**Kick-off: 10 litre spraying quadcopter**

Our dealers serve small farms and spraying contractors whose plots are too steep, wet or small for a tractor. They want a battery quadcopter that one person can bring in a pickup, fill and fly. We plan 600 a year.

**Flight**
- Carries 10 litres (10 kg). At most 20 kg ready to fly with the tank empty.
- Full thrust at least 1.8 times the full take-off weight.
- Hovers 8 minutes fully loaded, with a fifth of the charge left.
- Survives a 3 g landing with a full tank.

**Spraying**
- 3.5 L/min in total, with droplet size changed from the ground in flight.
- Spray heads at least 100 mm above the ground when parked.
- IP55; everything meets pesticide and fertiliser.

**Handling**
- Folds by hand, without loose parts, into 1,000 x 800 mm of floor and 650 mm of height.
- Tank and battery change without tools.
- A dealer replaces an arm with hand tools and no soldering.

**Must accept**
- The dealers' battery: 12 cells, 44.4 V, 16 Ah, 4.3 kg, hard case 163 x 90 x 214 mm, with a catch notch 4 mm deep in each narrow side, 133 mm up.
- Its anti-spark plug, whose socket has a 15 x 28 mm grip and takes up to 100 N to unplug. Pulling this plug must cut every drive.

**Cost and means**
Works cost is to stay under US$2,400 without the battery. We are a light-alloy airframe shop and buy in our mouldings. There is one welding bench. The tooling budget allows no unscrewing cores, and no more than one slide in any tool.

The designer's answer:

**What the air and the ground ask for**

I budget 17.3 kg with the battery. With 10 kg of liquid that is 27.3 kg, and I size the lift for 28 kg, or 275 N. Each rotor then hovers at 69 N. The structure must take 147 N up at every rotor. A 3 g landing puts 28 x 9.81 x 3 / 4 = 206 N on each of four feet.

**Large slow rotors, because the battery is fixed**

The pack holds 16 Ah, so hover current decides endurance. Power to hover falls as the propeller grows. I take 762 mm propellers, driven directly at 3,150 rpm with 2.4 N m, which is the motor's rating. Each motor draws about 19 A; with two spray heads at 3.5 A and 2 A for the rest, hover takes 85 A. Four fifths of 16 Ah lasts 9.0 minutes. Propellers of 508 mm would fold smaller but need half as much power again, and would fly only about 6 minutes.

On a full pack the motors reach 4,500 rpm, where thrust rises to 68.7 x (4,500 / 3,150)² = 140 N, at 4.9 N m against a 5 N m peak. Four rotors give 560 N, twice the weight. They stand 1,030 mm apart across and 914 mm along, which leaves 152 mm between front and rear blade tips.

**A tank that sits in the frame**

The tank is about 500 mm tall with feet and handle. Standing on the frame it would reach almost 890 mm, against 650 allowed. So it drops between two beams 244 mm apart and rests on its shoulders, and the aircraft is 550 mm high. The tank's middle lies 10 mm behind the rotors' centre, so trim hardly changes as it empties. The battery stands behind it, with pump and flight electronics toward the nose.

The well holds 234 x 151 x 281 mm = 9.9 L, less 0.6 L for the front groove, and the shoulders add over 2 L. Rotational moulding gives this hollow HDPE shape, handle and neck threads included, from a cheap tool; a blow mould would be hard to pay back at 600 a year. Beads on the flanks snap under the beams, so no tool is needed. The caps are moulded on plain cores and threaded on a lathe, because we have no unscrewing cores.

**A welded frame instead of a moulded shell**

A laminated shell would be lighter, but needs large moulds and much hand work. The cost aim favours 6061-T6 box, 40 x 40 x 3 mm, sawn and welded in one jig. The 3 mm wall takes a full diameter of M3 thread, so M3 screws into the beams need no inserts. The looms run inside the beams.

Two cross members are welded in. The middle bar between tank and battery is screwed, and is sawn to suit each frame, so that weld shrinkage does no harm.

**Folding rearward and forward, not down**

Arms that fold down would be simple, but a rear motor would end at 371 - 358 - 45 = -32 mm, below the ground. The arms therefore fold in plan: front ones rearward, rear ones forward inside them. Long front roots and short rear ones keep the two layers apart.

At full thrust a rear joint carries 147 x 0.358 = 53 N m. A side latch would grip the joint at one edge only. Instead a sleeve on an M48 x 2 thread draws the two faces together all round, and the 4 mm pin only guides the fold. The price is about five turns per arm. The sleeve stays on the arm, so nothing gets lost. The hinge halves are 7075-T6, turned and milled, with a 24 mm cable way.

The transport position is 113 degrees. Stops come at 134 degrees in front and 119 behind, but there the stowed blades would overlap. Only the drag of the hinge pin holds the arm short of the stop. That is some 1 N m, while the motor alone pulls 0.62 x 9.81 x 0.358 = 2.2 N m at 1 g sideways, so a captive catch must be added.

**Arm tubes and decks: the doubtful saving**

The arm tubes are 35 mm outside with a 2 mm wall; the decks are 2 mm sheet. I choose phenolic laminate for its price, and because an aluminium tube weighs about twice as much. At the hinge socket's mouth a rear tube sees 147 x 0.280 = 41 N m over 1.62 cm³, or 25 MPa. That looks mild, but clamps, holes and local bending make it worse. My estimate, still to be tested, is that the rear tubes and both decks give way well below 147 N. Carbon fibre in epoxy at the same sizes is the remedy, and must be fitted before flight.

**Blades that swing**

Each blade turns on a hardened sleeve in a bronze bush, so it folds for transport and spinning pulls it straight. I estimate its pull at 2.4 kN. The 30 x 6 mm eye round a 12 mm bush then bears 2,400 / 72 = 33 MPa, with 2,400 / 108 = 22 MPa in the net section. The notch at the hole and fatigue come on top, and must be worked out and spin-tested before release. The blades are moulded in PA6-GF30; the hubs are milled from 7075-T6. The motor mounts are die-cast in A380 with one slide, for the tube socket.

**Droplets set by speed**

Pressure nozzles are cheaper, but their orifice largely sets the droplet. A spinning disc changes droplet size with speed, which the ground station can command. Two heads hang under the rear motors, each with a 70 mm acetal disc at up to 16,000 rpm. Their lowest screw is 112 mm above the ground. One bought diaphragm pump, rated at 4 L/min, feeds them through 8 mm hoses, and draws from low on the tank's sump.

**Legs and covers**

Each leg and skid is one 18 x 1.5 mm tube, bent soft and then aged. If the rear leg alone takes 206 N on the inner end of its foot, the toe's bend sees 206 x 0.180 = 37 N m over 0.296 cm³, or 125 MPa, under half the yield. On two feet it doubles to 250 MPa, against 276 at yield, so a thicker wall must be worked out. The covers are ASA mouldings, each with one slide for its sunk end panel.

**One plug, and wires that leave the compass alone**

All current passes the battery plug on the right beam. The peak is 4 x 60 + 9 = 249 A, for seconds, against a socket rated 110 A steadily and 300 A briefly. A distribution board shares it out.

The front arms' connectors lie about 160 mm from the compass, and their supply wires are twisted one turn in 40 mm so that their fields cancel. The heading error at full current is still to be measured.

**Building and repairing it**

The frame is welded first, then cradle, decks, pump, legs and looms go on. Arms are built and wired on the bench, pushed into their roots and held by eight screws each. Covers and propellers follow; tank and battery come last.

A front arm unplugs under the front cover, a rear one at the distribution board, and its hose parts at a push-in coupling under the arm. The battery socket's holder hides two of the middle bar's screws, and must come off first if that bar is removed.

**Check against the brief**

- 10 litres: met, with over 11 L of room.
- 20 kg: to be weighed. The budget is 17.3 kg, and I estimate that the parts with their wires and hoses may exceed it by about a kilogram.
- Thrust of 1.8 times weight: 2.0 from the motors on a full pack and less as it drains, about 2.0 x (44.4 / 50.4)² = 1.6 at 44.4 V, but the phenolic rear tubes and decks are expected to fail it. Missed as drawn. It also needs a faster motor winding, unless the buyer asks 1.8 of a full pack only.
- 8 minutes: 9.0 calculated; to be tested.
- 3 g landing: to be drop-tested; the leg tubes see up to 125 MPa on four feet.
- 3.5 L/min: to be tested through the hoses; the pump is rated at 4 L/min.
- Droplet size in flight: speed control provided; droplet range to be tested.
- Spray heads 100 mm up: met, 112 mm.
- IP55 and resistance to farm chemicals: the first is missed as drawn, the second is to be tested. Motors and speed controllers are sealed, and the board lies behind foam seals, but its coating isn't in the model yet. The nose electronics have open sockets under an unsealed cover, and need a sealed case.
- Folded size: met, about 875 x 650 mm of 1,000 x 800, and 550 mm high of 650, at 113 degrees; the catches to keep it there are missing.
- Folding by hand without loose parts: met.
- Tank and battery without tools: met, by snap beads, a hose coupling released by hand and a thumb latch.
- Arm replacement: missed as drawn, because the XT60 plugs are soldered on after the loom has passed the root. It takes screws and plugs only if the spare arm comes with its plugs fitted and they pass through the root, which is to be tested.
- Battery: met, with 0.5 mm of play on each side.
- One plug cuts every drive: met.
- Socket: its grip fits the holder's 15.2 x 28.3 mm window. Unplugging at 100 N puts 100 / (4 x 0.8) = 31 MPa on the set screw's groove; whether the grip bears that needs a pull test.
- Works cost: not costed; every part must be priced against the US$2,400 before release. Box section and the rotationally moulded tank serve it; carbon fibre in place of the phenolic will add to it.
- Tooling limits: met, with plain cap cores and single slides.
- One welding bench: not shown for 600 frames a year with 12 welded joints each; the time per frame is to be measured.

design.py (build123d, millimetres) builds the pieces and their assembly, and ends with product, the parts list, where each made piece names the folder of its shop programs. Its other words: bodies: what moves as one, the first standing still; joins: how the copies of a body hold; joints: a tree, each at 0 in the pose drawn; after: joints that move first; holds_by: the pair that keeps a setting, or hand, or load; stops: copies that meet at the end of a range; order: each copy with the way it comes from, and how far; show: about six seconds of the product at work; comes_out: pulls right out; limbs: a latch, tab or flap that bends as part of its piece; carries: the load of its use; yearly: how many are made in a year; spec: the ratings, loads, sizes and flows of such a product; turn: leaves its place by turning; drives: what moves each axis; tools: tool points with their payload; balances: it walks, flies, swims or balances; harnesses: wires and cables with their ends, holds and runs, cut to length. Part 1 of 4:

FILE: design.py
"""Agricultural spraying quadcopter: 10 litre tank, four folding arms, two centrifugal nozzles. The nose points to -y."""
import functools
import math
from collections import namedtuple

from build123d import *


M3, M4, M5, CLEAR3, CLEAR4, SINK_D = 3, 4, 5, 3.4, 4.5, 7.4
PITCH = {3: 0.5, 4: 0.7, 5: 0.8, 6: 1}
UP, DOWN, FORE, AFT, LEFT, RIGHT = (0, 0, 1), (0, 0, -1), (0, -1, 0), (0, 1, 0), (1, 0, 0), (-1, 0, 0)  # as the aircraft flies
SIDES = (-1, 1)

# Rotors and arms; distances along an arm count inward from its rotor
ROTOR_X, ROTOR_Y, ARM_Z = 515, 457, 371
FRONT, REAR = -1, 1
CORNERS = [(-1, FRONT), (1, FRONT), (-1, REAR), (1, REAR)]
SWEEP = {FRONT: 40, REAR: 28}
REACH = {FRONT: 313, REAR: 358}
FOLD = {FRONT: 134, REAR: 119}
BAND_AT = {FRONT: 180, REAR: 212}
ROTOR_ANGLE = [-23, 23, 32, -21]
TUBE_D, TUBE_WALL, TUBE_SEAT = 35, 2, 35.05
BAND_W, BAND_WALL, BAND_EAR, BAND_GAP = 8, 2, 24, 1.6

# Welded frame of box section
BOX, BOX_WALL, BOX_R = 40, 3, 1  # the wall takes one diameter of M3 thread
BEAM_X = 142
BEAM_IN, BEAM_OUT = BEAM_X - BOX / 2, BEAM_X + BOX / 2
FRAME_LOW, FRAME_TOP = ARM_Z - BOX / 2, ARM_Z + BOX / 2
ROOT_IN, CABLE_WAY, WAY_EDGE, BEAM_WAY = 120, 24, 1, 30
CROSS_W, CROSS_Y = 20, {FRONT: -86, REAR: 214}
CROSS_VENT = 3  # lets the air out of a cross member while its ends are welded; the deck covers it
MID_W, MID_H, MID_Y, MID_SCREW = 8, 30, 101, 9
MID_PLAY = 0.3  # for the beams' coat and to slide in; each bar is sawn to suit its frame, and its screws draw the beams up to it
MID_END = BEAM_IN - MID_PLAY / 2
CROSS_HOLES, HANGER_HOLES = (-64, -30, 30, 64), (-70, 0, 70)
ROOT_DECK_HOLE = {FRONT: (-140, -8), REAR: (-72, -8)}
ANTENNA_AT, ANTENNA_D, ANTENNA_L, ANTENNA_STUD = 389, 7, 103, 4
CLIP_X, CLIP_Y, CLIP_REACH, HOSE_D = 138, (-15, 150), 10, 8

# Fold joint, along the arm from the faces that meet
PIN_D, PIN_L, PIN_OFF, KNUCKLE_R, KNUCKLE_BLEND, KNUCKLE_ROOM = 4, 22, 16, 4, 5.2, 8  # 2 of wall all round the pin
PIN_SPRUNG, PIN_LEAD = 4.04, 0.4  # the coiled pin presses on lugs and tongue with some 30 MPa, and its drag of over 1 N m keeps a folded arm in place
TONGUE_W, FORK_W, ROOT_RELIEF = 11.9, 12, 32  # the reliefs of the two halves meet as the stop of the folded arm
BARREL_D, LOCK_D, LOCK_PITCH, LOCK_FROM, LOCK_TO = 45.7, 48, 2, -11, -20  # M48 x 2
SEAL_D, SEAL_CORD, SEAL_TO, ROOT_END = 44, 2.5, -23.5, -26
PLUG_W, PLUG_R, PLUG_END, PLUG_THREAD = 34.9, 4.5, -56, 6.5
POCKET_W, POCKET_R, POCKET_END, POCKET_LEAD = 35, 4.2, -57, 0.5  # the plug's seat is milled into the root after welding
PLUG_SCREWS = [(x, y) for x in (-32, -50) for y in (-11.5, 11.5)]
COLLAR_END, SOCKET_D, SOCKET_END, TUBE_START = 22, 41, 78, 14
SOCKET_SCREWS, SLIT_W, SOCKET_SLIT, SOCKET_GROOVE_AT = (39, 67), 2, 30, 45
SOCKET_TIP, SOCKET_TAPER = 36.8, 6  # the taper lifts the sleeve from the tube onto the socket
POST_D, SPACER_D, POST_L = 5, 6, 34  # smooth posts through the tube take the screws' threads, and keep them from laminate and loom
SLEEVE_D, SLEEVE_FROM, SLEEVE_TO, SLEEVE_NOSE, SLEEVE_BORE, SLEEVE_MOUTH = 54, -25, 32, 46, 46, 48.45  # the mouth squeezes the seal by 11%; seal and thread are greased
FLUTES, FLUTE_D, FLUTE_DEPTH, FLUTE_TO, FLUTE_END_R = 12, 10, 1.3, 18, 4

# Power unit; heights from the arm's axis
MOTOR_D, MOTOR_SEAT, MOTOR_H = 89, 5, 35
MOTOR_PCD, MOTOR_PILOT, PHASE_X, PHASE_HOLE = 40, 12, 26, 16
CUP_LOW, CUP_WALL, CUP_DECK, LID_T, LID_PCD, LID_HOLE = -18, 2.6, 3, 4, 76, 10
CLAMP_FROM, CLAMP_TO, CLAMP_SLIT, TUBE_END = 47, 106, 26, 51
CLAMP_SCREWS, LOCK_BOLT_AT = (90, 99), 70
ESC_D, ESC_H, ESC_FLAT, NAV_LAMP_X = 64, 8, -14, -33
BUNG_T, BUNG_HOLE, BUNG_AT = 5, 9.4, (6, -6)  # a rubber bung in the tube's end grips the loom

# Folding propeller, 30 x 11 inch
PROP_R, PIVOT_R, PIVOT_D = 381, 23, 8
HUB_D, HUB_FLANGE, HUB_W, HUB_H, HUB_PILOT, HUB_WINDOW = 34, 4, 16, 14, 8, (11, 8.5, 5)
HUB_SCREWS = [(x, y) for x in (-6, 6) for y in (-11.5, 11.5)]
WASHER_T, BLADE_ROOT_T, BLADE_ROOT_D, STRAP_T = 1, 6, 30, 3
# The bolt clamps strap and pivot sleeve solid on the hub, at 6 N m. The blade pulls 2.4 kN, and turns on the sleeve in a moulded-in bush; a wave washer sets its friction.
PIVOT_L, PIVOT_SEAT, PIVOT_BORE, BUSH_D = 12, 8.03, 5.1, 12
WAVE_T, WAVE_GAP, WAVE_FREE, WAVE_R = 0.3, 0.7, 1.5, 45  # 35 N as fitted
BLADE_STACK = BLADE_ROOT_T + 2 * WASHER_T + WAVE_GAP
PIVOT_DEEP = PIVOT_L - BLADE_STACK
BLADE = [  # radius, leading edge, trailing edge, thickness, edge, pitch angle, rise
    (30, 12, -12, 5.4, 3.2, 0, 0), (50, 13, -13, 5.6, 2.6, 5, 0), (76, 17, -17, 5.4, 1.2, 17, 0), (104, 24, -29, 5, 0.8, 21, 0),
    (136, 27, -33, 4.6, 0.8, 20, 0), (190, 26, -30, 4.2, 0.8, 15, 1), (250, 22, -24, 3.4, 0.8, 11, 1),
    (305, 17, -18, 2.7, 0.8, 9, 1), (350, 12, -13, 2.1, 0.8, 7, 1), (PROP_R, 7, -8, 1.6, 0.8, 7, 1)]

# Covers: half the rim's corners (x, y, radius), and the roof in rows
COVER_LOW, COVER_WALL, COVER_DRAFT, COVER_EDGE, COVER_GAP, COVER_SCREW_Z = 347, 2, 3, 5, 1, 368
NOSE_Y, TAIL_Y = -249, 305
FRONT_RIM = [(72, NOSE_Y, 120), (128, -239, 16), (190, -206, 16), (227, -163, 14), (224, -146, 14), (172, -108, 16), (171, -37, 13), (112, -80, 16)]
FRONT_ROOF = [(-262, 415, 130, 400, 367), (-222, 434, 126, 412, 379), (-165, 455, 118, 437, 392), (-105, 467, 110, 458, 393), (-30, 470, 104, 465, 394)]  # y, crown, crease x, crease z, wing z
WING_X = 250
REAR_RIM = [(135, TAIL_Y, 14), (156, 288, 14), (175, 253, 30), (180, 225, 60), (178, 183, 12), (124, 183, 14), (100, 204, 14)]
REAR_ROOF_X = (0, 55, 88, 100, 112, 126, 148, 186)
REAR_ROOF = [  # y, and the heights across: a scoop in each shoulder runs out toward the tail
    (176, 465, 465, 464, 460, 448, 437, 431, 426), (215, 460, 460, 458, 455, 445, 435, 429, 422), (252, 448, 446, 442, 439, 435, 430, 423, 410),
    (284, 433, 430, 424, 421, 418, 414, 407, 396), (312, 419, 415, 409, 407, 404, 401, 395, 385)]
PANEL_DEPTH, PANEL_BEVEL, NOSE_PANEL, TAIL_PANEL = 1.5, 3, (64, 406, 409), (109, 381, 399)  # half width, height at the sides and in the middle
END_SCREW_X, SIDE_SCREW_Y, LAMP_HOLE = {FRONT: 50, REAR: 55}, {FRONT: -68, REAR: 210}, 7
SIDE_POST, SIDE_STUD = 14, 4

# Tank, about its own middle
TANK_Y, TANK_WALL, TANK_LOW, TANK_HALF, TANK_DEEP, TANK_R = 10, 3, 110, 120, 78.5, 16
TANK_TOP = [  # height, half width, half depth, corner
    (FRAME_TOP, 158, 85, 44), (394, 162, 85.6, 49), (400, 164, 86, 52), (411, 164, 86, 52), (424, 162, 86, 50), (438, 156, 85, 46),
    (452, 146, 82, 41), (464, 137, 74, 35), (474, 128, 61, 29), (480, 120, 49, 25), (482, 112, 41, 22)]
HANDLE = [(-141, 452), (-108, 550), (54, 550), (92, 452)]
HANDLE_EYE, HANDLE_T = [(-102, 452), (-88, 521), (37, 521), (60, 452)], 30
GROOVE_W, GROOVE_DEEP, RIB_X, RECESS_DEEP, RECESS_LOW = 72, 31.5, 80, 8, 150
SHOULDER_PANEL, SHOULDER_FLOOR = [(82, 406, 8), (82, 444, 8)], 81  # a sunk panel in the front and in the back
BEAD_W, BEAD_CATCH, BEAD_RAMP = 30, 2, 30  # a bead on each flank snaps under the beam: some 130 N pull the tank out against its sprung walls
FILLER_AT, FILLER_TILT, FILLER_D, NECK_PITCH, FILLER_BORE, FILLER_BASE = (133, 0, 511), 30, 90, 5, 73, 96
CAP_D, CAP_H, CAP_WALL, CAP_RIBS, GASKET_T = 97, 22, 2.5, 18, 5
VENT_BORE, VENT_SKIN, VENT_SLIT = 3.5, 0.7, 0.1  # the breather's air way, and the cross slit in its crown
GASKET_PLAY, SQUEEZED = 0.2, 0.7 * GASKET_T  # a gasket lies in its cap's thread relief, kept behind the thread's crests
FILLER_NECK, DRAIN_NECK, NECK_RELIEF, STRAINER_RIM = 22, 17, 4.5, 0.8
RIDGE_H, RIDGE_TIP, RIDGE_ANGLE, RIDGE_PLAY, RIDGE_TURNS, NECK_LEAD = 2, 1.5, 30, 0.3, 1.5, 4  # the necks' coarse threads are moulded with the tank
DRAIN_Z, DRAIN_D, DRAIN_BORE, SUMP_D, DRAIN_CAP_D, DRAIN_CAP_H = 62, 45, 27, 58, 51, 20
OUTLET_Y, OUTLET_Z, OUTLET_THREAD, OUTLET_PITCH, OUTLET_FLANGE, OUTLET_SEAL, SUCTION_D = -56, 97, 16, 1.5, 25, 2, 12  # on the sump's flat front, so that the pump empties the tank
SUMP, SUMP_TOP = [(17.5, OUTLET_Y, 5), (17.5, -30, 12), (SUMP_D / 2, -14, 24), (SUMP_D / 2, SUMP_D / 2, 27)], 128
TANK_PAD_X, TANK_PAD_T = 54, 12  # four pads, squeezed by a third, keep the tank from sliding
FOOT_L, FOOT_W, FOOT_H, FOOT_WALL = 35, 18, 58, 2.4  # set down, the tank stands on them with its drain cap 4 clear
FEET = [(s * 100, -52, 90) for s in SIDES] + [(s * 92, 60, 0) for s in SIDES]

# Landing gear
LEG_D, LEG_WALL, LEG_BEND, LEG_KNEE, TRACK = 18, 1.5, 40, 293, 227
LEG_Y, TOE_Y = {FRONT: -135, REAR: 215}, {FRONT: -266, REAR: 356}
SKID_HUMP, SKID_RISE = (-152, -80, 64, 136), 74
STUB_D, STUB_L, STUB_SCREW = 24, 36, 24
STUB_SEAT, STUB_SPIGOT, STUB_FLOOR = 10, 2.5, 2  # a spigot locates each socket for welding
TEE_Z, BAR_KNEE, TEE_WALL, TEE_L, TEE_STEM, TEE_BOLTS, BAR_END, TEE_GAP = 162, 124, 2.5, 36, 42, (0, 30), 11, 0.4

PLATE_T = 2
FRONT_DECK = [(70, -242, 20), (124, -232, 10), (176, -203, 8), (182, -168, 8), (150, -156, 8), (121, -150, 8), (121, -77, 4)]
REAR_DECK = [(121, 207, 3), (121, 233, 10), (160, 233, 10), (160, 186, 1), (175, 186, 9), (177, 225, 57), (172.5, 250, 3), (141, 247, 6), (141, 282, 4), (152, 287.3, 1), (134, 300.5, 11)]  # out to the cover's skirt
DECK_SEAL = [(131, 294, 3), (144, 283.5), (153.5, 288), (134.5, 301.9, 12)]  # a lip under the deck's edge, against the cover's skirt
COVER_SEAL, COVER_SEAL_T = [(100, 204), (122, 185), (BEAM_OUT, 185), (BEAM_OUT, 193), (128, 193, 3), (108, 210.5, 3)], 1.5  # on the frame, under the rear cover's edge
DECK_GROMMETS, GROMMET_D, MAIN_GROMMET_D, MAIN_LEAD_D = [(-68, -150), (52, -156)], 14, 10, 7.2
GNSS_Y, GNSS_D, GNSS_POST, GNSS_POSTS = -123, 50, 40, [(-31, 0), (31, 0)]
ARM_PLUG_X, ARM_PLUG_Y, FEED_TIE_Y = 160, -142, -100  # a front arm's XT60 pair lies over its root, away from the compass, and its feed is tied to the beam's top
CRADLE_HALF, CRADLE_LOW, CRADLE_TOP, RAIL_W, RAIL_H, RAIL_SCREWS, FLOOR_SCREW = 89, 234, 386, 6, 30, (7, 23), 28
CRADLE_WINDOWS = [(-57, 38, 276), (0, 32, 261), (57, 38, 276)]  # middle, width, sill
CRADLE_FROM, CRADLE_TO = MID_Y + MID_W / 2 + PLATE_T, CROSS_Y[REAR] - CROSS_W / 2 - PLATE_T
CRADLE_Y, CRADLE_L, RAIL_X = (CRADLE_FROM + CRADLE_TO) / 2, CRADLE_TO - CRADLE_FROM, CRADLE_HALF - 4

# Battery, its plug and the distribution board
PACK_W, PACK_D, PACK_H, PAD_T = 163, 90, 214, 3
GUIDE_X, GUIDE_T, GUIDE_WALL, GUIDE_DEEP, GUIDE_LIP, GUIDE_FLARE, GUIDE_SCREWS = PACK_W / 2 + 0.5, 2, 2.4, 12, 76, (11, 22), (285, 335)  # 0.5 of play all round the pack
LATCH_W, LATCH_T, LATCH_FOOT, LATCH_CATCH, LATCH_ROOT, LATCH_Z, LATCH_TOP, LATCH_SCREWS = 15, 3, 5, 4, 328, 370, 400, (8, 22)
TAPPING_D, TAPPING_L, TAPPING_PILOT = 2.9, 9.5, 2.3
PLUG_X, PLUG_Y, PLUG_THICK, PLUG_WIDE, HOLDER_OUT, HOLDER_H, HOLDER_EAR, EAR_Y = -181, 113, 15, 28, 31, 30, 5, 24  # QS8
SOCKET_LOW, SOCKET_GROOVE = -HOLDER_H - 4, 0.8  # the set screw's tip stands in a groove of the socket's grip
BOARD_L, BOARD_W, BOARD_T, BOARD_Y, BOARD_POST, MAIN_LEAD_HOLE = 140, 56, 2, 254, 8, 5.5
TRUNK, HOVER_AMPS, PEAK_AMPS, NOZZLE_AMPS = ["M3", "M4", "NOZ", "PUMP", "LED", "+5V", "GND", "GND"], 19, 60, 3.5
BOARD_HOLES, MAIN_PADS = [(x, y) for x in (-64, 64) for y in (-23, 23)], [(0, -7), (0, 7)]

# Centrifugal nozzle; heights from the lower end of its housing
NOZZLE_Z, ROD_D, ROD_WALL, ROD_SEAT, ROD_TOP, ROD_SCREWS = 133, 16, 3, 16.15, 212, (49, 197)
HOUSING_D, HOUSING_H, HOUSING_CONE, NECK_D, NECK_H, ROD_LOW = 34, 33, 44, 20, 56, 42
SHROUD_D, SHROUD_T, SHROUD_THREAD, SHROUD_SPIGOT, FEED_X, DRIP_X, CHANNEL_Z, NOZZLE_PCD = 64, 10, 30, 6, -23.5, -11, -6.5, 19  # M30 x 1
BASE_D, BASE_T, BASE_NECK, BASE_H, BASE_PCD = 46, 4.5, 26, 28, 37
FITTING_THREAD, DISC_WASHER = 5, 0.5
LIP_D, LIP_T, RING_D, RING_CORD, RING_SEAT, LEAD_WAY = 10, 2, 28, 1.5, 30.4, 12  # the motor's room is sealed at spindle, shroud and lead
DISC_D, INNER_DISC_D, DISC_T, DISC_HUB, DISC_GROOVES, DISC_Z = 70, 54, 1.6, 4, 45, -19
SPINDLE_D, SPINDLE_END, SPINDLE_FLAT, DISC_NIP = 6, 5, 2, 0.1  # the discs are nipped against the spindle's shoulder until their washer meets its end

# Bent brackets: half outlines of base and flange from the bend, and holes as (x, y, diameter, kind)
SHEET_T, SHEET_R = 2, 2
CLINCH = {M3: (4.2, 6.3, 1.5), M4: (5.4, 7.9, 2)}  # self-clinching nuts: hole, body, height
Bracket = namedtuple("Bracket", "angle base base_holes flange flange_holes")
COVER_HOLE_V, COVER_FOOT = 12.6, (36, -9)
CAMERA_Y, CAMERA_Z, CAMERA_SCREW_X, CAMERA_FOOT = -188, 285, 20, (36, -12)
PUMP_Y, PUMP_Z, PUMP_SCREWS = -128, 328, [(x, z) for x in (-35, 35) for z in (-42, -88)]
METER_X, METER_PORT, METER_SCREWS, TEE_Y = -98, 24, (-9, 9), -86
TANK_KEY = [(30, -18, 3), (30, -38, 3), (12, -38, 3), (12, -18, 3)]  # two prongs stand in the tank's front groove, and stop a tank that comes the wrong way round
RADAR_REACH, RADAR_Z, RADAR_SCREW, SADDLE_X, SADDLE_SPAN, TERRAIN_SCREW = 22, 138, (20, 14), 53, 14, (30, 14)
SADDLE_PEG = 4
MODULES = {"Flight controller": (0, -188), "Power module": (58, -124), "Radio unit": (-80, -196), "CAN hub": (80, -196)}


def outline(points, radius=0):
    """A flat face through corners (x, y) or (x, y, radius)."""
    face = Face(Wire.make_polygon([p[:2] for p in points]))
    for p in points:
        if r := (p[2] if len(p) > 2 else radius):
            face = face.fillet_2d(r, [face.vertices().sort_by_distance((*p[:2], 0))[0]])
    return face if face.normal_at().Z > 0 else -face


def both_sides(half):
    """The corners of one side, and their mirror image in x."""
    return [*half, *[(-p[0], *p[1:]) for p in reversed(half) if p[0]]]


def inset(points, by):
    """Corners (x, y, radius) of the outline that runs inside another."""
    corners = [Vector(*p[:2]) for p in points]
    hand = math.copysign(1, sum(a.cross(b).Z for a, b in zip(corners, corners[1:] + corners[:1])))
    moved = []
    for k, p in enumerate(corners):
        a, b = (p - corners[k - 1]).normalized(), (corners[(k + 1) % len(corners)] - p).normalized()
        q = p + Vector(-a.Y - b.Y, a.X + b.X) * (hand * by / (1 + a.dot(b)))
        r = points[k][2] if len(points[k]) > 2 else 0
        moved.append((q.X, q.Y, r and r - by * math.copysign(1, hand * a.cross(b).Z)))
    return moved


def turned(profile, on=Plane.XY, mode=Mode.ADD):
    """Revolves corners (radius, height) about the normal of a plane."""
    return revolve(on.location * (Plane.XZ * outline(profile)), Axis(on.origin, on.z_dir), mode=mode)


def slab(face, low, high, on=Plane.XY, mode=Mode.ADD, taper=0):
    """Extrudes a flat face between two heights over a plane."""
    return extrude(on.offset(low) * face, abs(high - low), dir=on.z_dir * math.copysign(1, high - low), taper=taper, mode=mode)


def peg(at, along, d, length, mode=Mode.ADD):
    """A round boss from a point."""
    return add(Solid.make_cylinder(d / 2, length, Plane(at, z_dir=along)), mode=mode)


Hole = namedtuple("Hole", "at along d depth kind", defaults=[""])  # kind: tap, blind (tapped), stop (plain, to a depth), ream, sink, clinch


def drill(holes):
    tools = []
    for at, along, d, depth, kind in (Hole(*h) for h in holes):
        mouth = Plane(at, z_dir=along)
        tools.append(Solid.make_cylinder(d / 2, depth, mouth))
        if kind == "blind":
            tools.append(Solid.make_cylinder((d - PITCH[d]) / 2, depth + 2 * PITCH[d], mouth))
        if kind == "sink":
            tools.append(Solid.make_cone(SINK_D / 2, d / 2, (SINK_D - d) / 2, mouth))
    add(tools, mode=Mode.SUBTRACT)


def oblong(width, depth, radius=0, x=0, y=0):
    """A rectangle with round corners."""
    return outline([(x + i * width / 2, y + j * depth / 2) for i, j in ((-1, -1), (1, -1), (1, 1), (-1, 1))], radius)


def round_face(d, x=0, y=0):
    return Pos(x, y) * Face(Wire.make_circle(d / 2))


def pair(x, y, *rest):
    """A place and its mirror image in x."""
    return [(s * x, y, *rest) for s in SIDES]


def polar(radius, angle):
    return radius * math.cos(math.radians(angle)), radius * math.sin(math.radians(angle))


def ring_of(diameter, count, start=45):
    return [polar(diameter / 2, start + 360 * k / count) for k in range(count)]


def slope(angle):
    return math.tan(math.radians(angle))


def point(place, x=0, y=0, z=0):
    """Where a point of a placed piece lies in the product."""
    return list((place * Pos(x, y, z)).position)


def way(place, x=0, y=0, z=0):
    """Where a direction of a placed piece points in the product."""
    return list((place * Pos(x, y, z)).position - place.position)


def facing(at, out):
    """The place of a screw or fitting whose head looks along out."""
    return Plane(at, z_dir=out).location


def rotor_place(side, end):
    """On the arm's axis under the rotor, x outward."""
    return Location((side * ROTOR_X, end * ROTOR_Y, ARM_Z), (0, 0, end * SWEEP[end] if side > 0 else 180 - end * SWEEP[end]))


def hinge_place(side, end):
    """Between the hinge's faces, x outward, y toward the pin."""
    return rotor_place(side, end) * Location((-REACH[end], 0, 0), (0 if side * end < 0 else 180, 0, 0))


FILLER, DRAIN_MOUTH = Location(FILLER_AT, (0, FILLER_TILT, 0)), Location((0, 0, DRAIN_Z), (180, 0, 0))


# ---------------------------------------------------------------- covers

def creased(y, crown, crease_x, crease_z, wing_z):
    """Half a section of the front roof: a crown, a soft crease and a flat wing."""
    fall = (wing_z - crease_z) / (WING_X - crease_x)
    top = [(x, crown + (crease_z - crown) * (x / crease_x) ** 2) for x in (0, crease_x - 60, crease_x - 24, crease_x - 10, crease_x - 4)]
    wing = [(crease_x + out, crease_z + fall * out) for out in (4, 10, 24, 60, WING_X - crease_x)]
    return y, [*top, (crease_x, (top[-1][1] + 4 * crease_z + wing[0][1]) / 6), *wing]


def roof_body(end, wall):
    rows = [creased(*row) for row in FRONT_ROOF] if end == FRONT else [(y, list(zip(REAR_ROOF_X, heights))) for y, *heights in REAR_ROOF]
    steps, sections = [-x for x, _ in both_sides(rows[2][1][::-1])], []
    for y, half in rows:
        top = [Vector(x, y, z - wall * 1.07) for x, z in both_sides(half[::-1])]
        foot = [top[-1], Vector(top[-1].X, y, COVER_LOW - 40), Vector(top[0].X, y, COVER_LOW - 40), top[0]]
        sections.append(Wire([Edge.make_spline(top, parameters=steps), *(Edge.make_line(a, b) for a, b in zip(foot, foot[1:]))]))
    return Solid.make_loft(sections)


def end_face(end, depth=0):
    """The drafted nose or tail face at the rim, y up along it and z outward."""
    out = Vector(0, end, slope(COVER_DRAFT)).normalized()
    return Plane((0, NOSE_Y if end == FRONT else TAIL_Y, COVER_LOW), x_dir=(-end, 0, 0), z_dir=out).offset(-depth)


def panel_face(end, grow):
    """The arched panel in the nose or tail face."""
    half, side_z, mid_z = NOSE_PANEL if end == FRONT else TAIL_PANEL
    w, h = half + grow, side_z - COVER_LOW + grow
    with BuildSketch() as panel:
        with BuildLine():
            ThreePointArc((-w, h), (0, mid_z - COVER_LOW + grow), (w, h))
            Polyline((w, h), (w, -20), (-w, -20), (-w, h))
        make_face()
    return panel.face()


@functools.cache
def cover_body(end, wall=0):
    """The cover's outside, or with its wall the room in it."""
    (x, y, r), *rest = FRONT_RIM if end == FRONT else REAR_RIM
    rim = both_sides([(x, y - end * PANEL_DEPTH * bool(wall), r), *rest])
    with BuildPart() as body:
        loft([Plane.XY.offset(z) * outline(inset(rim, wall + (z - COVER_LOW) * slope(COVER_DRAFT))) for z in (COVER_LOW - 2 * wall, 475)], ruled=True)
        add(roof_body(end, wall), mode=Mode.INTERSECT)
        tops = [e for f in body.faces() if f.normal_at().Z > 0.5 for e in f.edges()]
        fillet([e for e in tops if sum(e.is_same(o) for o in tops) == 1], COVER_EDGE - wall)
        if not wall:
            loft([end_face(end, k * PANEL_DEPTH) * panel_face(end, -k * PANEL_BEVEL) for k in SIDES], ruled=True, mode=Mode.SUBTRACT)
    return body.part


def cover_screws(end):
    """Places of the screw heads: two in the end face, one in each side."""
    face = end_face(end, PANEL_DEPTH).location
    rim = inset(both_sides(FRONT_RIM if end == FRONT else REAR_RIM), (COVER_SCREW_Z - 3 - COVER_LOW) * slope(COVER_DRAFT))
    y = SIDE_SCREW_Y[end]
    x = max(a[0] + (b[0] - a[0]) * (y - a[1]) / (b[1] - a[1]) for a, b in zip(rim, rim[1:]) if (a[1] - y) * (b[1] - y) < 0)
    return [face * Pos(s * END_SCREW_X[end], COVER_SCREW_Z - COVER_LOW) for s in SIDES] + [facing((s * x, y, COVER_SCREW_Z), (s, 0, 0)) for s in SIDES]


def cover_holes(end):
    lamp = [(end_face(end, PANEL_DEPTH).location * Pos(0, COVER_SCREW_Z - COVER_LOW), LAMP_HOLE)] * (end == REAR)
    return [(point(p, z=1), way(p, z=-1), d, 4) for p, d in [(p, CLEAR3) for p in cover_screws(end)] + lamp]


def cover_notches(end):
    """The openings in the skirt for the roots and the frame."""
    roots = [Pos(0, 0, -ARM_Z) * rotor_place(s, end) * oblong(50, BOX + 2 * COVER_GAP, x=-402) for s in SIDES]
    frame = oblong(2 * (BEAM_OUT + COVER_GAP), 56, y=-64 if end == FRONT else 190)
    return [extrude(Pos(0, 0, FRAME_TOP + COVER_GAP) * face, 48, dir=DOWN, taper=-1) for face in (*roots, frame)]


def cover(end):
    outside, room, notches = cover_body(end), cover_body(end, COVER_WALL), cover_notches(end)
    with BuildPart() as shell:
        add(outside)
        add(room, mode=Mode.SUBTRACT)
        add(notches, mode=Mode.SUBTRACT)
        drill(cover_holes(end))
    return shell.part


def make_front_cover():
    return cover(FRONT)


def make_rear_cover():
    return cover(REAR)


# ---------------------------------------------------------------- tank

@functools.cache
def tank_body(wall=0):
    """The tank's outside, or with its wall the room in it."""
    with BuildPart() as well:
        face = [(GROOVE_W / 2 - 8, GROOVE_DEEP - TANK_DEEP, 8), (GROOVE_W / 2, -TANK_DEEP, 8), (RIB_X - 14, -TANK_DEEP, 10), (RIB_X, 5 - TANK_DEEP, 10), (RIB_X + 14, -TANK_DEEP, 10)]
        flank = [(TANK_HALF - 1.5, -TANK_DEEP, TANK_R), (TANK_HALF, 0, 400), (TANK_HALF - 1.5, TANK_DEEP, TANK_R)]
        slab(outline(inset(both_sides(face + flank), wall)), TANK_LOW + wall, FRAME_TOP + 10)
        fillet(well.edges().group_by(Axis.Z)[0], 7 - wall)
        loft([Plane.XZ.offset(sunk + wall - TANK_DEEP) * outline(inset(both_sides([(GROOVE_W / 2, RECESS_LOW, 16), (GROOVE_W / 2, FRAME_LOW, 16)]), sunk - 0.4 * wall)) for sunk in (-1, RECESS_DEEP)], mode=Mode.SUBTRACT)
    with BuildPart() as shoulders:
        flanks = [inset(both_sides([(row[k], row[0]) for row in TANK_TOP]), wall) for k in (1, 2)]
        rings = []
        for (x, z, _), (y, _, _), row in zip(*flanks, TANK_TOP):
            c = row[3] - 0.6 * wall
            rings.append(Plane.XY.offset(z) * outline(both_sides([(x - c, -y), (x, 0.75 * c - y), (x, y - 0.75 * c), (x - c, y)]), 20 - wall))
        loft(rings)
        fillet(shoulders.faces().sort_by(Axis.Z)[0].edges(), 4.5 - wall)
    with BuildPart() as handle:
        arch = [(*p, r) for p, r in zip(HANDLE + HANDLE_EYE[::-1], (0, 26, 26, 0, 0, 5, 5, 0))]
        slab(outline(inset(arch, wall)), wall - HANDLE_T / 2, HANDLE_T / 2 - wall, Plane.XZ)
        fillet([e for e in handle.edges() if abs(e.center().Y) > 1 and e.center().Z > HANDLE[0][1] + 5], 10 - wall)
    with BuildPart() as filler:
        neck, base, ledge = FILLER_D / 2 - RIDGE_H - wall, FILLER_BASE / 2 - wall, -FILLER_NECK - wall / 2
        turned([(0, -wall), (neck, -wall, 3.6 - wall), (neck, ledge + 2, 2 + wall), (base, ledge - 2, 4.5 - wall), (base, -42 + wall / 3, 15 - wall), (base - 22, -72 + wall / 3), (0, -72)],
               Plane(FILLER * Rot(0, 0, 180)))
    with BuildPart() as sump:
        slab(outline(inset(both_sides(SUMP), wall)), DRAIN_Z + DRAIN_NECK + wall, SUMP_TOP - wall)
        fillet(sump.edges().filter_by(Axis.Z, reverse=True), 4 - wall)
        neck = DRAIN_D / 2 - RIDGE_H - wall
        turned([(0, DRAIN_Z + wall), (neck, DRAIN_Z + wall, 3.6 - wall), (neck, TANK_LOW), (0, TANK_LOW)], Plane.XY.rotated((0, 0, 90)))
        fillet(sump.edges(Select.NEW), 1 + wall)
    with BuildPart() as beads:
        for flank in (Plane.YZ, Plane.YZ.rotated((0, 0, 180))):
            runs = [(BEAM_IN + BEAD_CATCH - wall - sunk, sunk / slope(BEAD_RAMP) - wall * slope(BEAD_RAMP / 2)) for sunk in (0, 8)]
            loft([flank.offset(x) * oblong(BEAD_W + 2 * run, 8 + 2 * run, 3 + run, y=FRAME_LOW - 4 - BEAD_CATCH / slope(BEAD_RAMP)) for x, run in runs], ruled=True)
    with BuildPart() as body:
        add(shoulders.part)
        for feature, blend in ((filler, 5), (handle, 2.5), (well, 2), (sump, 1.5)):
            add(feature.part)
            fillet(body.edges(Select.NEW), blend + 0.82 * wall)
        add(beads.part)
        for face in (Plane.XZ, Plane.XZ.rotated((0, 0, 180))):
            loft([face.offset(SHOULDER_FLOOR - wall + out) * outline(inset(both_sides(SHOULDER_PANEL), -out - 0.4 * wall)) for out in (0, 6)], mode=Mode.SUBTRACT)
    return body.part


TANK_HOLES = [Hole((0, 0, DRAIN_Z), UP, DRAIN_BORE, 5), Hole((0, OUTLET_Y, OUTLET_Z), AFT, OUTLET_THREAD + 0.5, 5), Hole(point(FILLER), way(FILLER, z=-1), FILLER_BORE, 5)]


def neck_thread(thread, top, turns, play=0):
    """A trapezoid ridge wound down from a height, in half turns; with play, the cap's groove for it."""
    tip, foot = thread / 2 + play, thread / 2 - RIDGE_H - 0.3
    narrow, start = RIDGE_TIP / 2 + play / 2, top - NECK_PITCH / 2
    wide = narrow + (tip - foot) * slope(RIDGE_ANGLE / 2)
    section = Plane.XZ * outline([(foot, start - wide), (tip, start - narrow), (tip, start + narrow), (foot, start + wide)])
    half = Solid.sweep(section, Wire([Edge.make_helix(NECK_PITCH, NECK_PITCH / 2, foot, (0, 0, start))]), is_frenet=True)
    return [Location((0, 0, -k * NECK_PITCH / 2), (0, 0, 180 * k + 180)) * half for k in range(round(2 * turns))]


@functools.cache
def threaded_tank():
    outside = tank_body()
    ridges = [mouth * ridge for mouth, d in ((FILLER, FILLER_D), (DRAIN_MOUTH, DRAIN_D)) for ridge in neck_thread(d, -NECK_LEAD, RIDGE_TURNS)]
    with BuildPart() as body:
        add(outside)
        add(ridges)
    return body.part


def make_tank():
    outside, room = threaded_tank(), tank_body(TANK_WALL)
    with BuildPart() as tank:
        add(outside)
        add(room, mode=Mode.SUBTRACT)
        drill(TANK_HOLES)
    return tank.part


CAPS = {"Filler cap": (CAP_D, CAP_H, FILLER_D, CAP_RIBS, 6), "Drain cap": (DRAIN_CAP_D, DRAIN_CAP_H, DRAIN_D, 12, 0)}
GROOVE_TOP = NECK_PITCH - NECK_LEAD - SQUEEZED + RIDGE_PLAY * (0.5 + slope(RIDGE_ANGLE / 2)) - 0.01  # a tight cap bears on the ridge's underside


def screw_cap(outside, height, thread, ribs, vent, threaded=True):
    """A ribbed cap; z = 0 is the face that presses the gasket."""
    r, low, lean, core, relief = outside / 2, CAP_WALL - height, height * slope(1), thread / 2 - RIDGE_H + RIDGE_PLAY, thread / 2 + RIDGE_PLAY + 0.1
    inside = [(core - 0.3, -0.6), (relief, -0.6), (relief, -NECK_RELIEF), (core, -NECK_RELIEF), (core, low + 1), (core + 1, low)] if threaded else [(core - 0.1, low)]
    groove = neck_thread(thread, GROOVE_TOP, 4, RIDGE_PLAY)
    with BuildPart() as cap:
        turned([(vent / 2, 0), (core - 0.3, 0), *inside, (r, low), (r - lean, CAP_WALL, 2), (vent / 2, CAP_WALL)], Plane.XY.rotated((0, 0, 90)))
        with Locations((0, 0, low)), PolarLocations(r - 0.2, ribs):
            Cone(1.9, 1.4, height - 2, align=(Align.CENTER, Align.CENTER, Align.MIN))
        for half_turn in groove * threaded:
            add(half_turn, mode=Mode.SUBTRACT)
        for turn in (0, 90, 180, 270) * bool(vent):
            slab(Rot(0, 0, turn) * oblong(30, 2.4, 1, x=25), CAP_WALL, CAP_WALL + 2.5, taper=3)
    return cap.part


def make_filler_cap():
    return screw_cap(*CAPS["Filler cap"])


def make_drain_cap():
    return screw_cap(*CAPS["Drain cap"])


def make_tank_foot():
    with BuildPart() as foot:
        lean = 2 * FOOT_H * slope(1)
        loft([Plane.XY.offset(z) * oblong(FOOT_L - less, FOOT_W - less, 4 - less / 2) for z, less in ((0, 0), (-FOOT_H, lean))])
        loft([Plane.XY.offset(z) * oblong(FOOT_L - less, FOOT_W - less, 1.5) for z, less in ((0, 2 * FOOT_WALL), (FOOT_WALL - FOOT_H, 2 * FOOT_WALL + lean))], mode=Mode.SUBTRACT)
    return foot.part


# ---------------------------------------------------------------- propeller

AEROFOIL = [(0, 0), (0.04, 0.5), (0.14, 0.86), (0.32, 1), (0.55, 0.85), (0.8, 0.46), (1, 0)]  # share of the chord, share of the thickness


def blade_line(row, hand, skin):
    """Points across the blade on its upper (1) or lower (-1) skin, or midway (0)."""
    radius, lead, trail, thick, edge, pitch, rise = row
    camber = 0.002 * pitch * (lead - trail)
    across = [(lead + (trail - lead) * u, 4 * camber * u * (1 - u) + skin * (edge + (thick - edge) * full) / 2) for u, full in AEROFOIL]
    return [Vector(radius - PIVOT_R, hand * y, rise + y * slope(pitch) + z) for y, z in across]


def blade_curve(row, hand, skin):
    return Edge.make_spline(blade_line(row, hand, skin), parameters=[u ** 0.7 for u, _ in AEROFOIL])


def blade(hand):
    sections = []
    for row in BLADE:
        upper, lower = blade_curve(row, hand, 1), blade_curve(row, hand, -1)
        sections.append(Face(Wire([upper, Edge.make_line(upper @ 1, lower @ 1), lower, Edge.make_line(lower @ 0, upper @ 0)])))
    r, h, eye = BLADE_ROOT_D / 2, BLADE_ROOT_T / 2, BUSH_D / 2
    with BuildPart() as part:
        loft(sections)
        turned([(eye, -h), (r - 0.07, -h), (r, 0), (r - 0.07, h), (eye, h)], Plane.XY.rotated((0, 0, 180)))
    return part.part


def make_blade_ccw():
    return blade(1)


def make_blade_cw():
    return blade(-1)


# ---------------------------------------------------------------- landing gear

def leg_path(side):
    """Corners of the leg and skid loop, from the front socket to the rear one."""
    def splayed(y, z):
        return Vector(side * (BEAM_X + (TRACK - BEAM_X) * (LEG_KNEE - z) / (LEG_KNEE - LEG_D / 2)), y, z)
    skid = zip((TOE_Y[FRONT], *SKID_HUMP, TOE_Y[REAR]), (LEG_D / 2, LEG_D / 2, SKID_RISE, SKID_RISE, LEG_D / 2, LEG_D / 2))
    tops = [Vector(side * BEAM_X, LEG_Y[end], FRAME_LOW - STUB_FLOOR) for end in (FRONT, REAR)]
    return [tops[0], splayed(LEG_Y[FRONT], LEG_KNEE), *(splayed(y, z) for y, z in skid), splayed(LEG_Y[REAR], LEG_KNEE), tops[1]]


def tee_place(side):
    """On the front leg: y along the leg, x along the crossbar's end."""
    knee, toe = leg_path(side)[1:3]
    leg = (toe - knee).normalized()
    stem = (Vector(-side, 0, 0) + leg * (side * leg.X)).normalized()
    return Plane(knee + leg * ((TEE_Z - knee.Z) / leg.Z), x_dir=stem, z_dir=stem.cross(leg)).location


def crossbar_path():
    tee = tee_place(1)
    half = [point(tee, BAR_END), point(tee, (BAR_KNEE - tee.position.X) / way(tee, 1)[0])]
    return [Vector(p) for p in both_sides(half)]


def bent_tube(corners, holes):
    with BuildPart() as tube:
        with BuildLine() as path:
            last = corners[0]
            for a, b, c in zip(corners, corners[1:], corners[2:]):
                into, out = (b - a).normalized(), (c - b).normalized()
                short = LEG_BEND * slope(into.get_angle(out) / 2)
                Line(last, b - into * short)
                TangentArc(b - into * short, last := b + out * short, tangent=into)
            Line(last, corners[-1])
        with BuildSketch(Plane(corners[0], z_dir=corners[1] - corners[0])):
            Circle(LEG_D / 2)
            Circle(LEG_D / 2 - LEG_WALL, mode=Mode.SUBTRACT)
        sweep(path=path.wire())
        drill(holes)
    return tube.part


def tee_hole(side, k):
    return point(tee_place(side), TEE_BOLTS[k], 0, LEG_D / 2), way(tee_place(side), z=-1), CLEAR3, LEG_D


def leg_holes(side):
    return [((side * (BEAM_X + LEG_D / 2), y, FRAME_LOW - STUB_SCREW), (-side, 0, 0), 4.3, LEG_D) for y in LEG_Y.values()] + [tee_hole(side, 0)]


def crossbar_holes():
    return [tee_hole(s, 1) for s in SIDES] + [(p, DOWN, SADDLE_PEG, 3) for p in pair(SADDLE_X, BAR_Y, BAR_Z + LEG_D / 2)]


def make_right_leg():
    return bent_tube(leg_path(-1), leg_holes(-1))


def make_left_leg():
    return bent_tube(leg_path(1), leg_holes(1))


def make_crossbar():
    return bent_tube(crossbar_path(), crossbar_holes())


STUB_HOLE = Hole((STUB_D / 2, 0, -STUB_SCREW), RIGHT, 4.3, STUB_D)
STUB_BORE = [(LEG_D / 2 + 0.6, -STUB_L), (LEG_D / 2 + 0.1, 0.5 - STUB_L), (LEG_D / 2 + 0.1, -STUB_FLOOR)]
STUB_TOP = [(STUB_SEAT / 2 - 0.55, STUB_SPIGOT), (STUB_SEAT / 2 - 0.05, STUB_SPIGOT - 0.5), (STUB_SEAT / 2 - 0.05, 0), (STUB_D / 2, 0)]


def make_leg_socket():
    r = STUB_D / 2
    with BuildPart() as stub:
        turned([*STUB_BORE, (0, -STUB_FLOOR), (0, STUB_SPIGOT), *STUB_TOP, (r, 1 - STUB_L), (r - 1, -STUB_L)])
        drill([STUB_HOLE])
    return stub.part


def make_tee_half():
    outer, low = LEG_D + 2 * TEE_WALL, TEE_GAP / 2
    with BuildPart() as tee:
        peg((0, -TEE_L / 2, 0), AFT, outer + 0.6, TEE_L)
        peg((0, 0, 0), LEFT, outer, TEE_STEM)
        for x in TEE_BOLTS:
            turned([(0, 8), (4, 8), (3.7, outer / 2 + 0.5), (0, outer / 2 + 0.5)], Plane((x, 0, 0)))
        drill([((0, -TEE_L / 2, 0), AFT, LEG_D, TEE_L), ((4, 0, 0), LEFT, LEG_D, TEE_STEM)])
        slab(oblong(2 * TEE_STEM, TEE_L), low, 14, mode=Mode.INTERSECT, taper=1)
        drill([((x, 0, 0), UP, CLEAR3, 14) for x in TEE_BOLTS])
    return tee.part


def saddle_bore():
    r = LEG_D / 2
    return outline(both_sides([(r + 0.15, 0), (r, r)])) + round_face(LEG_D, 0, r)


def make_saddle():
    """A strap over the crossbar, pegged to it against turning; z = 0 is the bracket under the bar."""
    r = LEG_D / 2
    with BuildPart() as saddle:
        with BuildSketch(Plane.YZ):
            add(outline(both_sides([(SADDLE_SPAN + 5, 0), (SADDLE_SPAN + 4.9, 4), (r + 2.2, 4), (r + 1.9, LEG_D + 2, r + 1.8)])))
            add(saddle_bore(), mode=Mode.SUBTRACT)
        extrude(amount=5, both=True)
        slab(outline([(x, y) for x, y in ((-5, -30), (5, -30), (5, 30), (-5, 30))]), 0, 22, mode=Mode.INTERSECT, taper=1)
        turned([(0, LEG_D - 2), (SADDLE_PEG / 2 - 0.08, LEG_D - 2), (SADDLE_PEG / 2, LEG_D + 1), (0, LEG_D + 1)])
        drill([((0, s * SADDLE_SPAN, 0), UP, CLEAR3, 5) for s in SIDES])
    return saddle.part


# ---------------------------------------------------------------- frame

def box_section(width=BOX):
    return (oblong(width, BOX, BOX_R) - oblong(width - 2 * BOX_WALL, BOX - 2 * BOX_WALL)).face()


def along_root(end, x, y):
    """How far from the hinge a line of the root, y off its axis, comes to x from the aircraft's middle."""
    across, aside = polar(1, SWEEP[end])
    return REACH[end] + (x - ROTOR_X - y * aside) / across


def beam_end(end, x=BEAM_X):
    """Where the beam meets the root's flank."""
    return end * (ROTOR_Y - (ROTOR_X - x) * slope(SWEEP[end]) - BOX / 2 / polar(1, SWEEP[end])[0])


def root_ways(end, side=0):
    """Drilled before welding: the cable way into the beam, and in front the seat of the leg socket's spigot."""
    h = BOX / 2
    seats = [Hole(point(hinge_place(side, end).inverse(), side * BEAM_X, LEG_Y[end], FRAME_LOW), (0, 0, side), STUB_SEAT, 4)] if side else []
    return [Hole((along_root(end, BEAM_X, h), h, 0), FORE, BEAM_WAY, 4), *seats]


def root_holes(end, side=0):
    h = BOX / 2
    holes = [Hole((x, y, h), DOWN, CLEAR4, BOX) for x, y in PLUG_SCREWS]
    holes += [Hole((*ROOT_DECK_HOLE[end], -s * h), (0, 0, s), M3, 4, "tap") for s in ([side] if side else SIDES)]
    return holes + [Hole((REACH[end] - ANTENNA_AT, 0, -side * h), (0, 0, side), ANTENNA_STUD, 4, "tap")] * bool(side)


def root(end, side=0):
    with BuildPart() as tube:
        slab(box_section(), -240, ROOT_END, Plane.YZ)
        slab(outline([(0, -BOX), (0, BOX), *((along_root(end, ROOT_IN, y), y) for y in (BOX, -BOX))]), -BOX, BOX, mode=Mode.INTERSECT)
        slab(oblong(POCKET_W, POCKET_W, POCKET_R), POCKET_END, ROOT_END, Plane.YZ, Mode.SUBTRACT)
        slab(oblong(POCKET_W + 2 * POCKET_LEAD, POCKET_W + 2 * POCKET_LEAD, POCKET_R + POCKET_LEAD), ROOT_END, ROOT_END - 2 * POCKET_LEAD - 0.2, Plane.YZ, Mode.SUBTRACT, taper=45)
        drill(root_ways(end, side) + root_holes(end, side))
    return tube.part


def make_right_front_root():
    return root(FRONT, -1)


def make_left_front_root():
    return root(FRONT, 1)


def make_rear_root():
    return root(REAR)


BEAM_SEAT = Hole((0, LEG_Y[REAR], -BOX / 2), UP, STUB_SEAT, 4)


def beam_holes(side):
    h, inward = BOX / 2, (-side, 0, 0)
    holes = [Hole((side * h, y, COVER_SCREW_Z - ARM_Z), inward, M3, 4, "tap") for y in SIDE_SCREW_Y.values()]
    holes += [Hole((side * h, MID_Y, s * MID_SCREW), inward, d, depth) for s in SIDES for d, depth in ((8, 4), (CLEAR4, BOX))]
    holes += [Hole((side * (CLIP_X - BEAM_X), y, -h), UP, M3, 4, "tap") for y in CLIP_Y]
    return holes + [Hole((side * h, PLUG_Y + e * EAR_Y, s * MID_SCREW), inward, M3, 4, "tap") for s, e in CORNERS if side < 0]


def beam(side):
    with BuildPart() as tube:
        slab(box_section(), -300, 300, Plane.XZ)
        slab(outline([(side * x, beam_end(end, BEAM_X + x)) for end in (FRONT, REAR) for x in (end * BOX, -end * BOX)]), -BOX, BOX, mode=Mode.INTERSECT)
        drill([BEAM_SEAT, *beam_holes(side)])
    return tube.part


def make_right_beam():
    return beam(-1)


def make_left_beam():
    return beam(1)


CROSS_MEMBER_VENT = Hole((0, 0, -BOX / 2), UP, CROSS_VENT, 4)
CROSS_MEMBER_HOLES = [Hole((x, 0, -BOX / 2), UP, M3, 4, "tap") for x in CROSS_HOLES] + [Hole((x, -CROSS_W / 2, 0), AFT, M3, 4, "tap") for x in HANGER_HOLES]
MID_BAR_HOLES = [Hole((s * MID_END, 0, k * MID_SCREW), (-s, 0, 0), M4, 12, "blind") for s in SIDES for k in SIDES] + [Hole((x, MID_W / 2, 0), FORE, M3, MID_W, "tap") for x in HANGER_HOLES]
RAIL_HOLES = [*(Hole((0, s * CRADLE_L / 2, z), (0, -s, 0), M3, 7.5, "blind") for s in SIDES for z in RAIL_SCREWS), *(Hole((0, s * FLOOR_SCREW, 0), UP, M3, 7.5, "blind") for s in SIDES),
              *(Hole((RAIL_W / 2, 0, z), RIGHT, M3, RAIL_W, "tap") for z in LATCH_SCREWS)]

def make_cross_member():
    with BuildPart() as tube:
        slab(box_section(CROSS_W), -BEAM_IN, BEAM_IN, Plane.YZ)
        drill([CROSS_MEMBER_VENT, *CROSS_MEMBER_HOLES])
    return tube.part


def make_middle_bar():
    with BuildPart() as bar:
        Box(2 * MID_END, MID_W, MID_H)
        drill(MID_BAR_HOLES)
    return bar.part


def make_cradle_rail():
    with BuildPart() as rail:
        slab(oblong(RAIL_W, CRADLE_L), 0, RAIL_H)
        drill(RAIL_HOLES)
    return rail.part


GUIDE_SPOTS = [(s * RAIL_X, z) for s in SIDES for z in GUIDE_SCREWS]


def make_battery_guide():
    """Lines a cradle plate, y up: two flared walls lead the pack's corners down to the rails, and the bar between them keeps it off the hanger screws."""
    low, out, (flare, rise) = CRADLE_LOW + RAIL_H + 0.3, GUIDE_X + GUIDE_WALL, GUIDE_FLARE
    top, edge = CRADLE_TOP + rise, CRADLE_HALF
    with BuildPart() as guide:
        with BuildSketch():
            add(outline(both_sides([(GUIDE_LIP, FRAME_LOW + 8, 4), (GUIDE_LIP, low), (edge, low), (edge, CRADLE_TOP), (edge + flare - 3, top), (GUIDE_X + flare - 1, top), (GUIDE_X - 1, CRADLE_TOP)])))
            add([round_face(7, x, ARM_Z) for x in HANGER_HOLES], mode=Mode.SUBTRACT)
        extrude(amount=GUIDE_T)
        slab(outline([(CRADLE_TOP - 6, GUIDE_T), (CRADLE_TOP, 0.7), (CRADLE_TOP, GUIDE_T)]), 1 - GUIDE_X, GUIDE_X - 1, Plane.YZ, Mode.SUBTRACT)
        wall = [(GUIDE_X, low + 0.5), (out, low + 0.5), (out, CRADLE_TOP - 1), (out + flare, top - 1), (GUIDE_X + flare, top - 0.5), (GUIDE_X, CRADLE_TOP - 0.5)]
        for s in SIDES:
            slab(outline([(s * x, z) for x, z in wall[::s]]), GUIDE_T, GUIDE_DEEP, taper=1)
        for spot in GUIDE_SPOTS:
            turned([(0, GUIDE_T), (2.8, GUIDE_T), (2.65, TAPPING_L + 1), (0, TAPPING_L + 1)], Plane((*spot, 0)))
            turned([(0, 0), (TAPPING_PILOT / 2 + 0.05, 0), (TAPPING_PILOT / 2 - 0.05, TAPPING_L - 1), (0, TAPPING_L - 1)], Plane((*spot, 0)), Mode.SUBTRACT)
    return guide.part


HOLDER_RIM = both_sides([(EAR_Y + 5, 0), (EAR_Y + 5, HOLDER_EAR, 1), (PLUG_WIDE / 2 + 2, HOLDER_EAR, 4.4), (PLUG_WIDE / 2 + 2, HOLDER_OUT, 4)])
HOLDER_WINDOW = (PLUG_WIDE + 0.3, PLUG_THICK + 0.2, 4.5, 0, -PLUG_X - BEAM_OUT)
HOLDER_HOLES = [Hole((s * EAR_Y, HOLDER_EAR, k * MID_SCREW), FORE, CLEAR3, HOLDER_EAR) for s in SIDES for k in SIDES] + [Hole((0, HOLDER_OUT, 0), FORE, M4, 6, "tap")]


def make_socket_holder():
    with BuildPart() as holder:
        slab(outline(HOLDER_RIM), -HOLDER_H / 2, HOLDER_H / 2)
        slab(oblong(*HOLDER_WINDOW), -HOLDER_H, HOLDER_H, mode=Mode.SUBTRACT)
        drill(HOLDER_HOLES)
    return holder.part


# ---------------------------------------------------------------- brackets

def nut_holes(spots, d=M3):
    return [(x, y, CLINCH[d][0], "clinch") for x, y in spots]


def cover_bracket(end):
    half = END_SCREW_X[end] + 8
    lamp = [(0, COVER_HOLE_V, LAMP_HOLE, "")] * (end == REAR)
    return Bracket(90 + COVER_DRAFT, [(half, 0), (half, -15, 3)], nut_holes(pair(*COVER_FOOT)), [(half, 0), (half, 22, 3)], nut_holes(pair(END_SCREW_X[end], COVER_HOLE_V)) + lamp)


BELLY, BEND = FRAME_LOW - PLATE_T, SHEET_R + SHEET_T
BAR_Y, BAR_Z = crossbar_path()[1].Y, crossbar_path()[1].Z
BRACKETS = {
    "Nose bracket": cover_bracket(FRONT),
    "Tail bracket": cover_bracket(REAR),
    "Camera bracket": Bracket(90, [(44, 0), (44, -20, 3)], nut_holes(pair(*CAMERA_FOOT)), [(44, 0), (44, 70, 8)], [*pair(CAMERA_SCREW_X, BELLY - BEND - CAMERA_Z, CLEAR3, ""), (0, BELLY - BEND - CAMERA_Z, 10, "")]),
    "Pump bracket": Bracket(90, [(43, 0), (43, -18, 3), *TANK_KEY], pair(CROSS_HOLES[2], -10, CLEAR3, ""), [(43, 0), (43, 114, 6)], nut_holes([(x, BELLY - BEND - PUMP_Z - z) for x, z in PUMP_SCREWS], M4) + [(0, 82, 36, "")]),
    "Radar bracket": Bracket(90, [(30, 0), (30, -3, 1), (60, -3, 2), (60, -RADAR_REACH - 20, 3)],
                             nut_holes((s * SADDLE_X, k * SADDLE_SPAN - RADAR_REACH) for s, k in CORNERS) + pair(TERRAIN_SCREW[0], -RADAR_REACH - TERRAIN_SCREW[1], CLEAR3, ""),
                             [(30, 0), (30, 34, 4)], pair(RADAR_SCREW[0], RADAR_SCREW[1] + 12, CLEAR3, ""))}


def flange_place(angle):
    """The flange's outer face, from the end of the bend."""
    return Pos(0, 0, BEND) * Rot(angle, 0, 0) * Pos(0, 0, -BEND)


def cover_bracket_place(end):
    inner = end_face(end, PANEL_DEPTH + COVER_WALL + BEND)
    return Location((0, inner.origin.Y - end * (FRAME_LOW + BEND - inner.origin.Z) * slope(COVER_DRAFT), FRAME_LOW), (0, 0, 90 - 90 * end))


BRACKET_AT = {
    "Nose bracket": cover_bracket_place(FRONT), "Tail bracket": cover_bracket_place(REAR),
    "Camera bracket": Location((0, CAMERA_Y - SHEET_R, BELLY), (0, 180, 0)), "Pump bracket": Location((0, CROSS_Y[FRONT] - 10, BELLY), (180, 0, 0)),
    "Radar bracket": Location((0, BAR_Y - RADAR_REACH, BAR_Z - LEG_D / 2 - SHEET_T), (0, 0, 180))}


def bracket_holes(name):
    shape, flange = BRACKETS[name], flange_place(BRACKETS[name].angle)
    return [Hole(point(on, x, y), way(on, z=1), d, SHEET_T, kind) for on, holes in ((Pos(), shape.base_holes), (flange, shape.flange_holes)) for x, y, d, kind in holes]


def clinch_places(name, d):
    """The nuts sit on the side away from their screws: inside the bend, but under the radar bracket."""
    far = Rot(180, 0, 0) if name == "Radar bracket" else Pos(0, 0, SHEET_T)
    return [BRACKET_AT[name] * facing(h.at, h.along) * far for h in bracket_holes(name) if (h.d, h.kind) == (CLINCH[d][0], "clinch")]


def bracket(name):
    shape = BRACKETS[name]
    with BuildPart() as sheet:
        slab(outline(both_sides(shape.base)), 0, SHEET_T)
        revolve(Plane.XZ * oblong(2 * shape.base[0][0], SHEET_T, y=SHEET_T / 2), Axis((0, 0, BEND), LEFT), shape.angle)
        slab(outline(both_sides(shape.flange)), 0, SHEET_T, Plane(flange_place(shape.angle)))
        drill(bracket_holes(name))
    return sheet.part


def make_nose_bracket():
    return bracket("Nose bracket")


def make_tail_bracket():
    return bracket("Tail bracket")


def make_camera_bracket():
    return bracket("Camera bracket")


def make_pump_bracket():
    return bracket("Pump bracket")


def make_radar_bracket():
    return bracket("Radar bracket")


# ---------------------------------------------------------------- flat pieces

def feet_of(name):
    return [point(BRACKET_AT[name], x, y)[:2] for x, y, *_ in BRACKETS[name].base_holes]


def deck_screws(end):
    return [(x, CROSS_Y[end]) for x in CROSS_HOLES] + [point(hinge_place(s, end), *ROOT_DECK_HOLE[end])[:2] for s in SIDES]


Plate = namedtuple("Plate", "rim screws windows")
PLATES = {
    "Front deck": Plate(both_sides(FRONT_DECK), [*deck_screws(FRONT), *feet_of("Nose bracket"), *feet_of("Camera bracket"), *((x, GNSS_Y + y) for x, y in GNSS_POSTS), *((METER_X, PUMP_Y + y) for y in METER_SCREWS)],
                        [round_face(GROMMET_D, *p) for p in DECK_GROMMETS]),
    "Rear deck": Plate(both_sides(REAR_DECK), [*deck_screws(REAR), *feet_of("Tail bracket"), *((x, BOARD_Y + y) for x, y in BOARD_HOLES)], [round_face(MAIN_GROMMET_D, x, BOARD_Y + y) for x, y in MAIN_PADS]),
    "Receiver plate": Plate(both_sides([(14, -25, 8), (38, -8, 6), (38, 8, 6), (14, 25, 8)]), GNSS_POSTS, []),
    "Cradle plate": Plate(both_sides([(38, CRADLE_LOW + 9, 4), (47, CRADLE_LOW, 4), (CRADLE_HALF, CRADLE_LOW, 3), (CRADLE_HALF, CRADLE_TOP, 5)]),
                          [*((x, ARM_Z) for x in HANGER_HOLES), *((s * RAIL_X, CRADLE_LOW + z) for s in SIDES for z in RAIL_SCREWS), *GUIDE_SPOTS],
                          [oblong(w, FRAME_LOW - sill, 6, x, (FRAME_LOW + sill) / 2) for x, w, sill in CRADLE_WINDOWS]),
    "Cradle floor": Plate(both_sides([(CRADLE_HALF, s * (CRADLE_L / 2 + PLATE_T), 3) for s in SIDES]), [(s * RAIL_X, k * FLOOR_SCREW) for s in SIDES for k in SIDES], [])}


def plate(name):
    rim, screws, windows = PLATES[name]
    with BuildPart() as part:
        with BuildSketch():
            add(outline(rim))
            add([*windows, *(round_face(CLEAR3, *p) for p in screws)], mode=Mode.SUBTRACT)
        extrude(amount=PLATE_T)
    return part.part


def make_front_deck():
    return plate("Front deck")


def make_rear_deck():
    return plate("Rear deck")


def make_receiver_plate():
    return plate("Receiver plate")


def make_cradle_plate():
    return plate("Cradle plate")


def make_cradle_floor():
    return plate("Cradle floor")


Blank = namedtuple("Blank", "rim cutouts thickness holes", defaults=[()])
LAMP_LEAD, LAMP_SPIGOT = (NAV_LAMP_X, 8), 5
RAIL_OUT, RAIL_TOP, LATCH_X = RAIL_X + RAIL_W / 2, CRADLE_LOW + RAIL_H, PACK_W / 2
LATCH = [  # foot on the rail, stiff post, sprung arm, barb with its lead-in, and the tab that a thumb pushes out with 6 N
    (RAIL_OUT, CRADLE_LOW + 1), (RAIL_OUT, RAIL_TOP), (LATCH_X, RAIL_TOP), (LATCH_X, LATCH_Z), (LATCH_X - LATCH_CATCH, LATCH_Z), (LATCH_X - LATCH_CATCH, LATCH_Z + 3), (LATCH_X, LATCH_Z + 14),
    (LATCH_X + GUIDE_FLARE[0], LATCH_TOP, 0.5), (LATCH_X + GUIDE_FLARE[0] + LATCH_T, LATCH_TOP - 2, 0.5), (LATCH_X + LATCH_T, LATCH_Z + 12, 4), (LATCH_X + LATCH_T, LATCH_ROOT - 4, 10),
    (RAIL_OUT + 2, LATCH_ROOT - 14, 10), (RAIL_OUT + LATCH_FOOT, RAIL_TOP), (RAIL_OUT + LATCH_FOOT, CRADLE_LOW + 1, 1)]
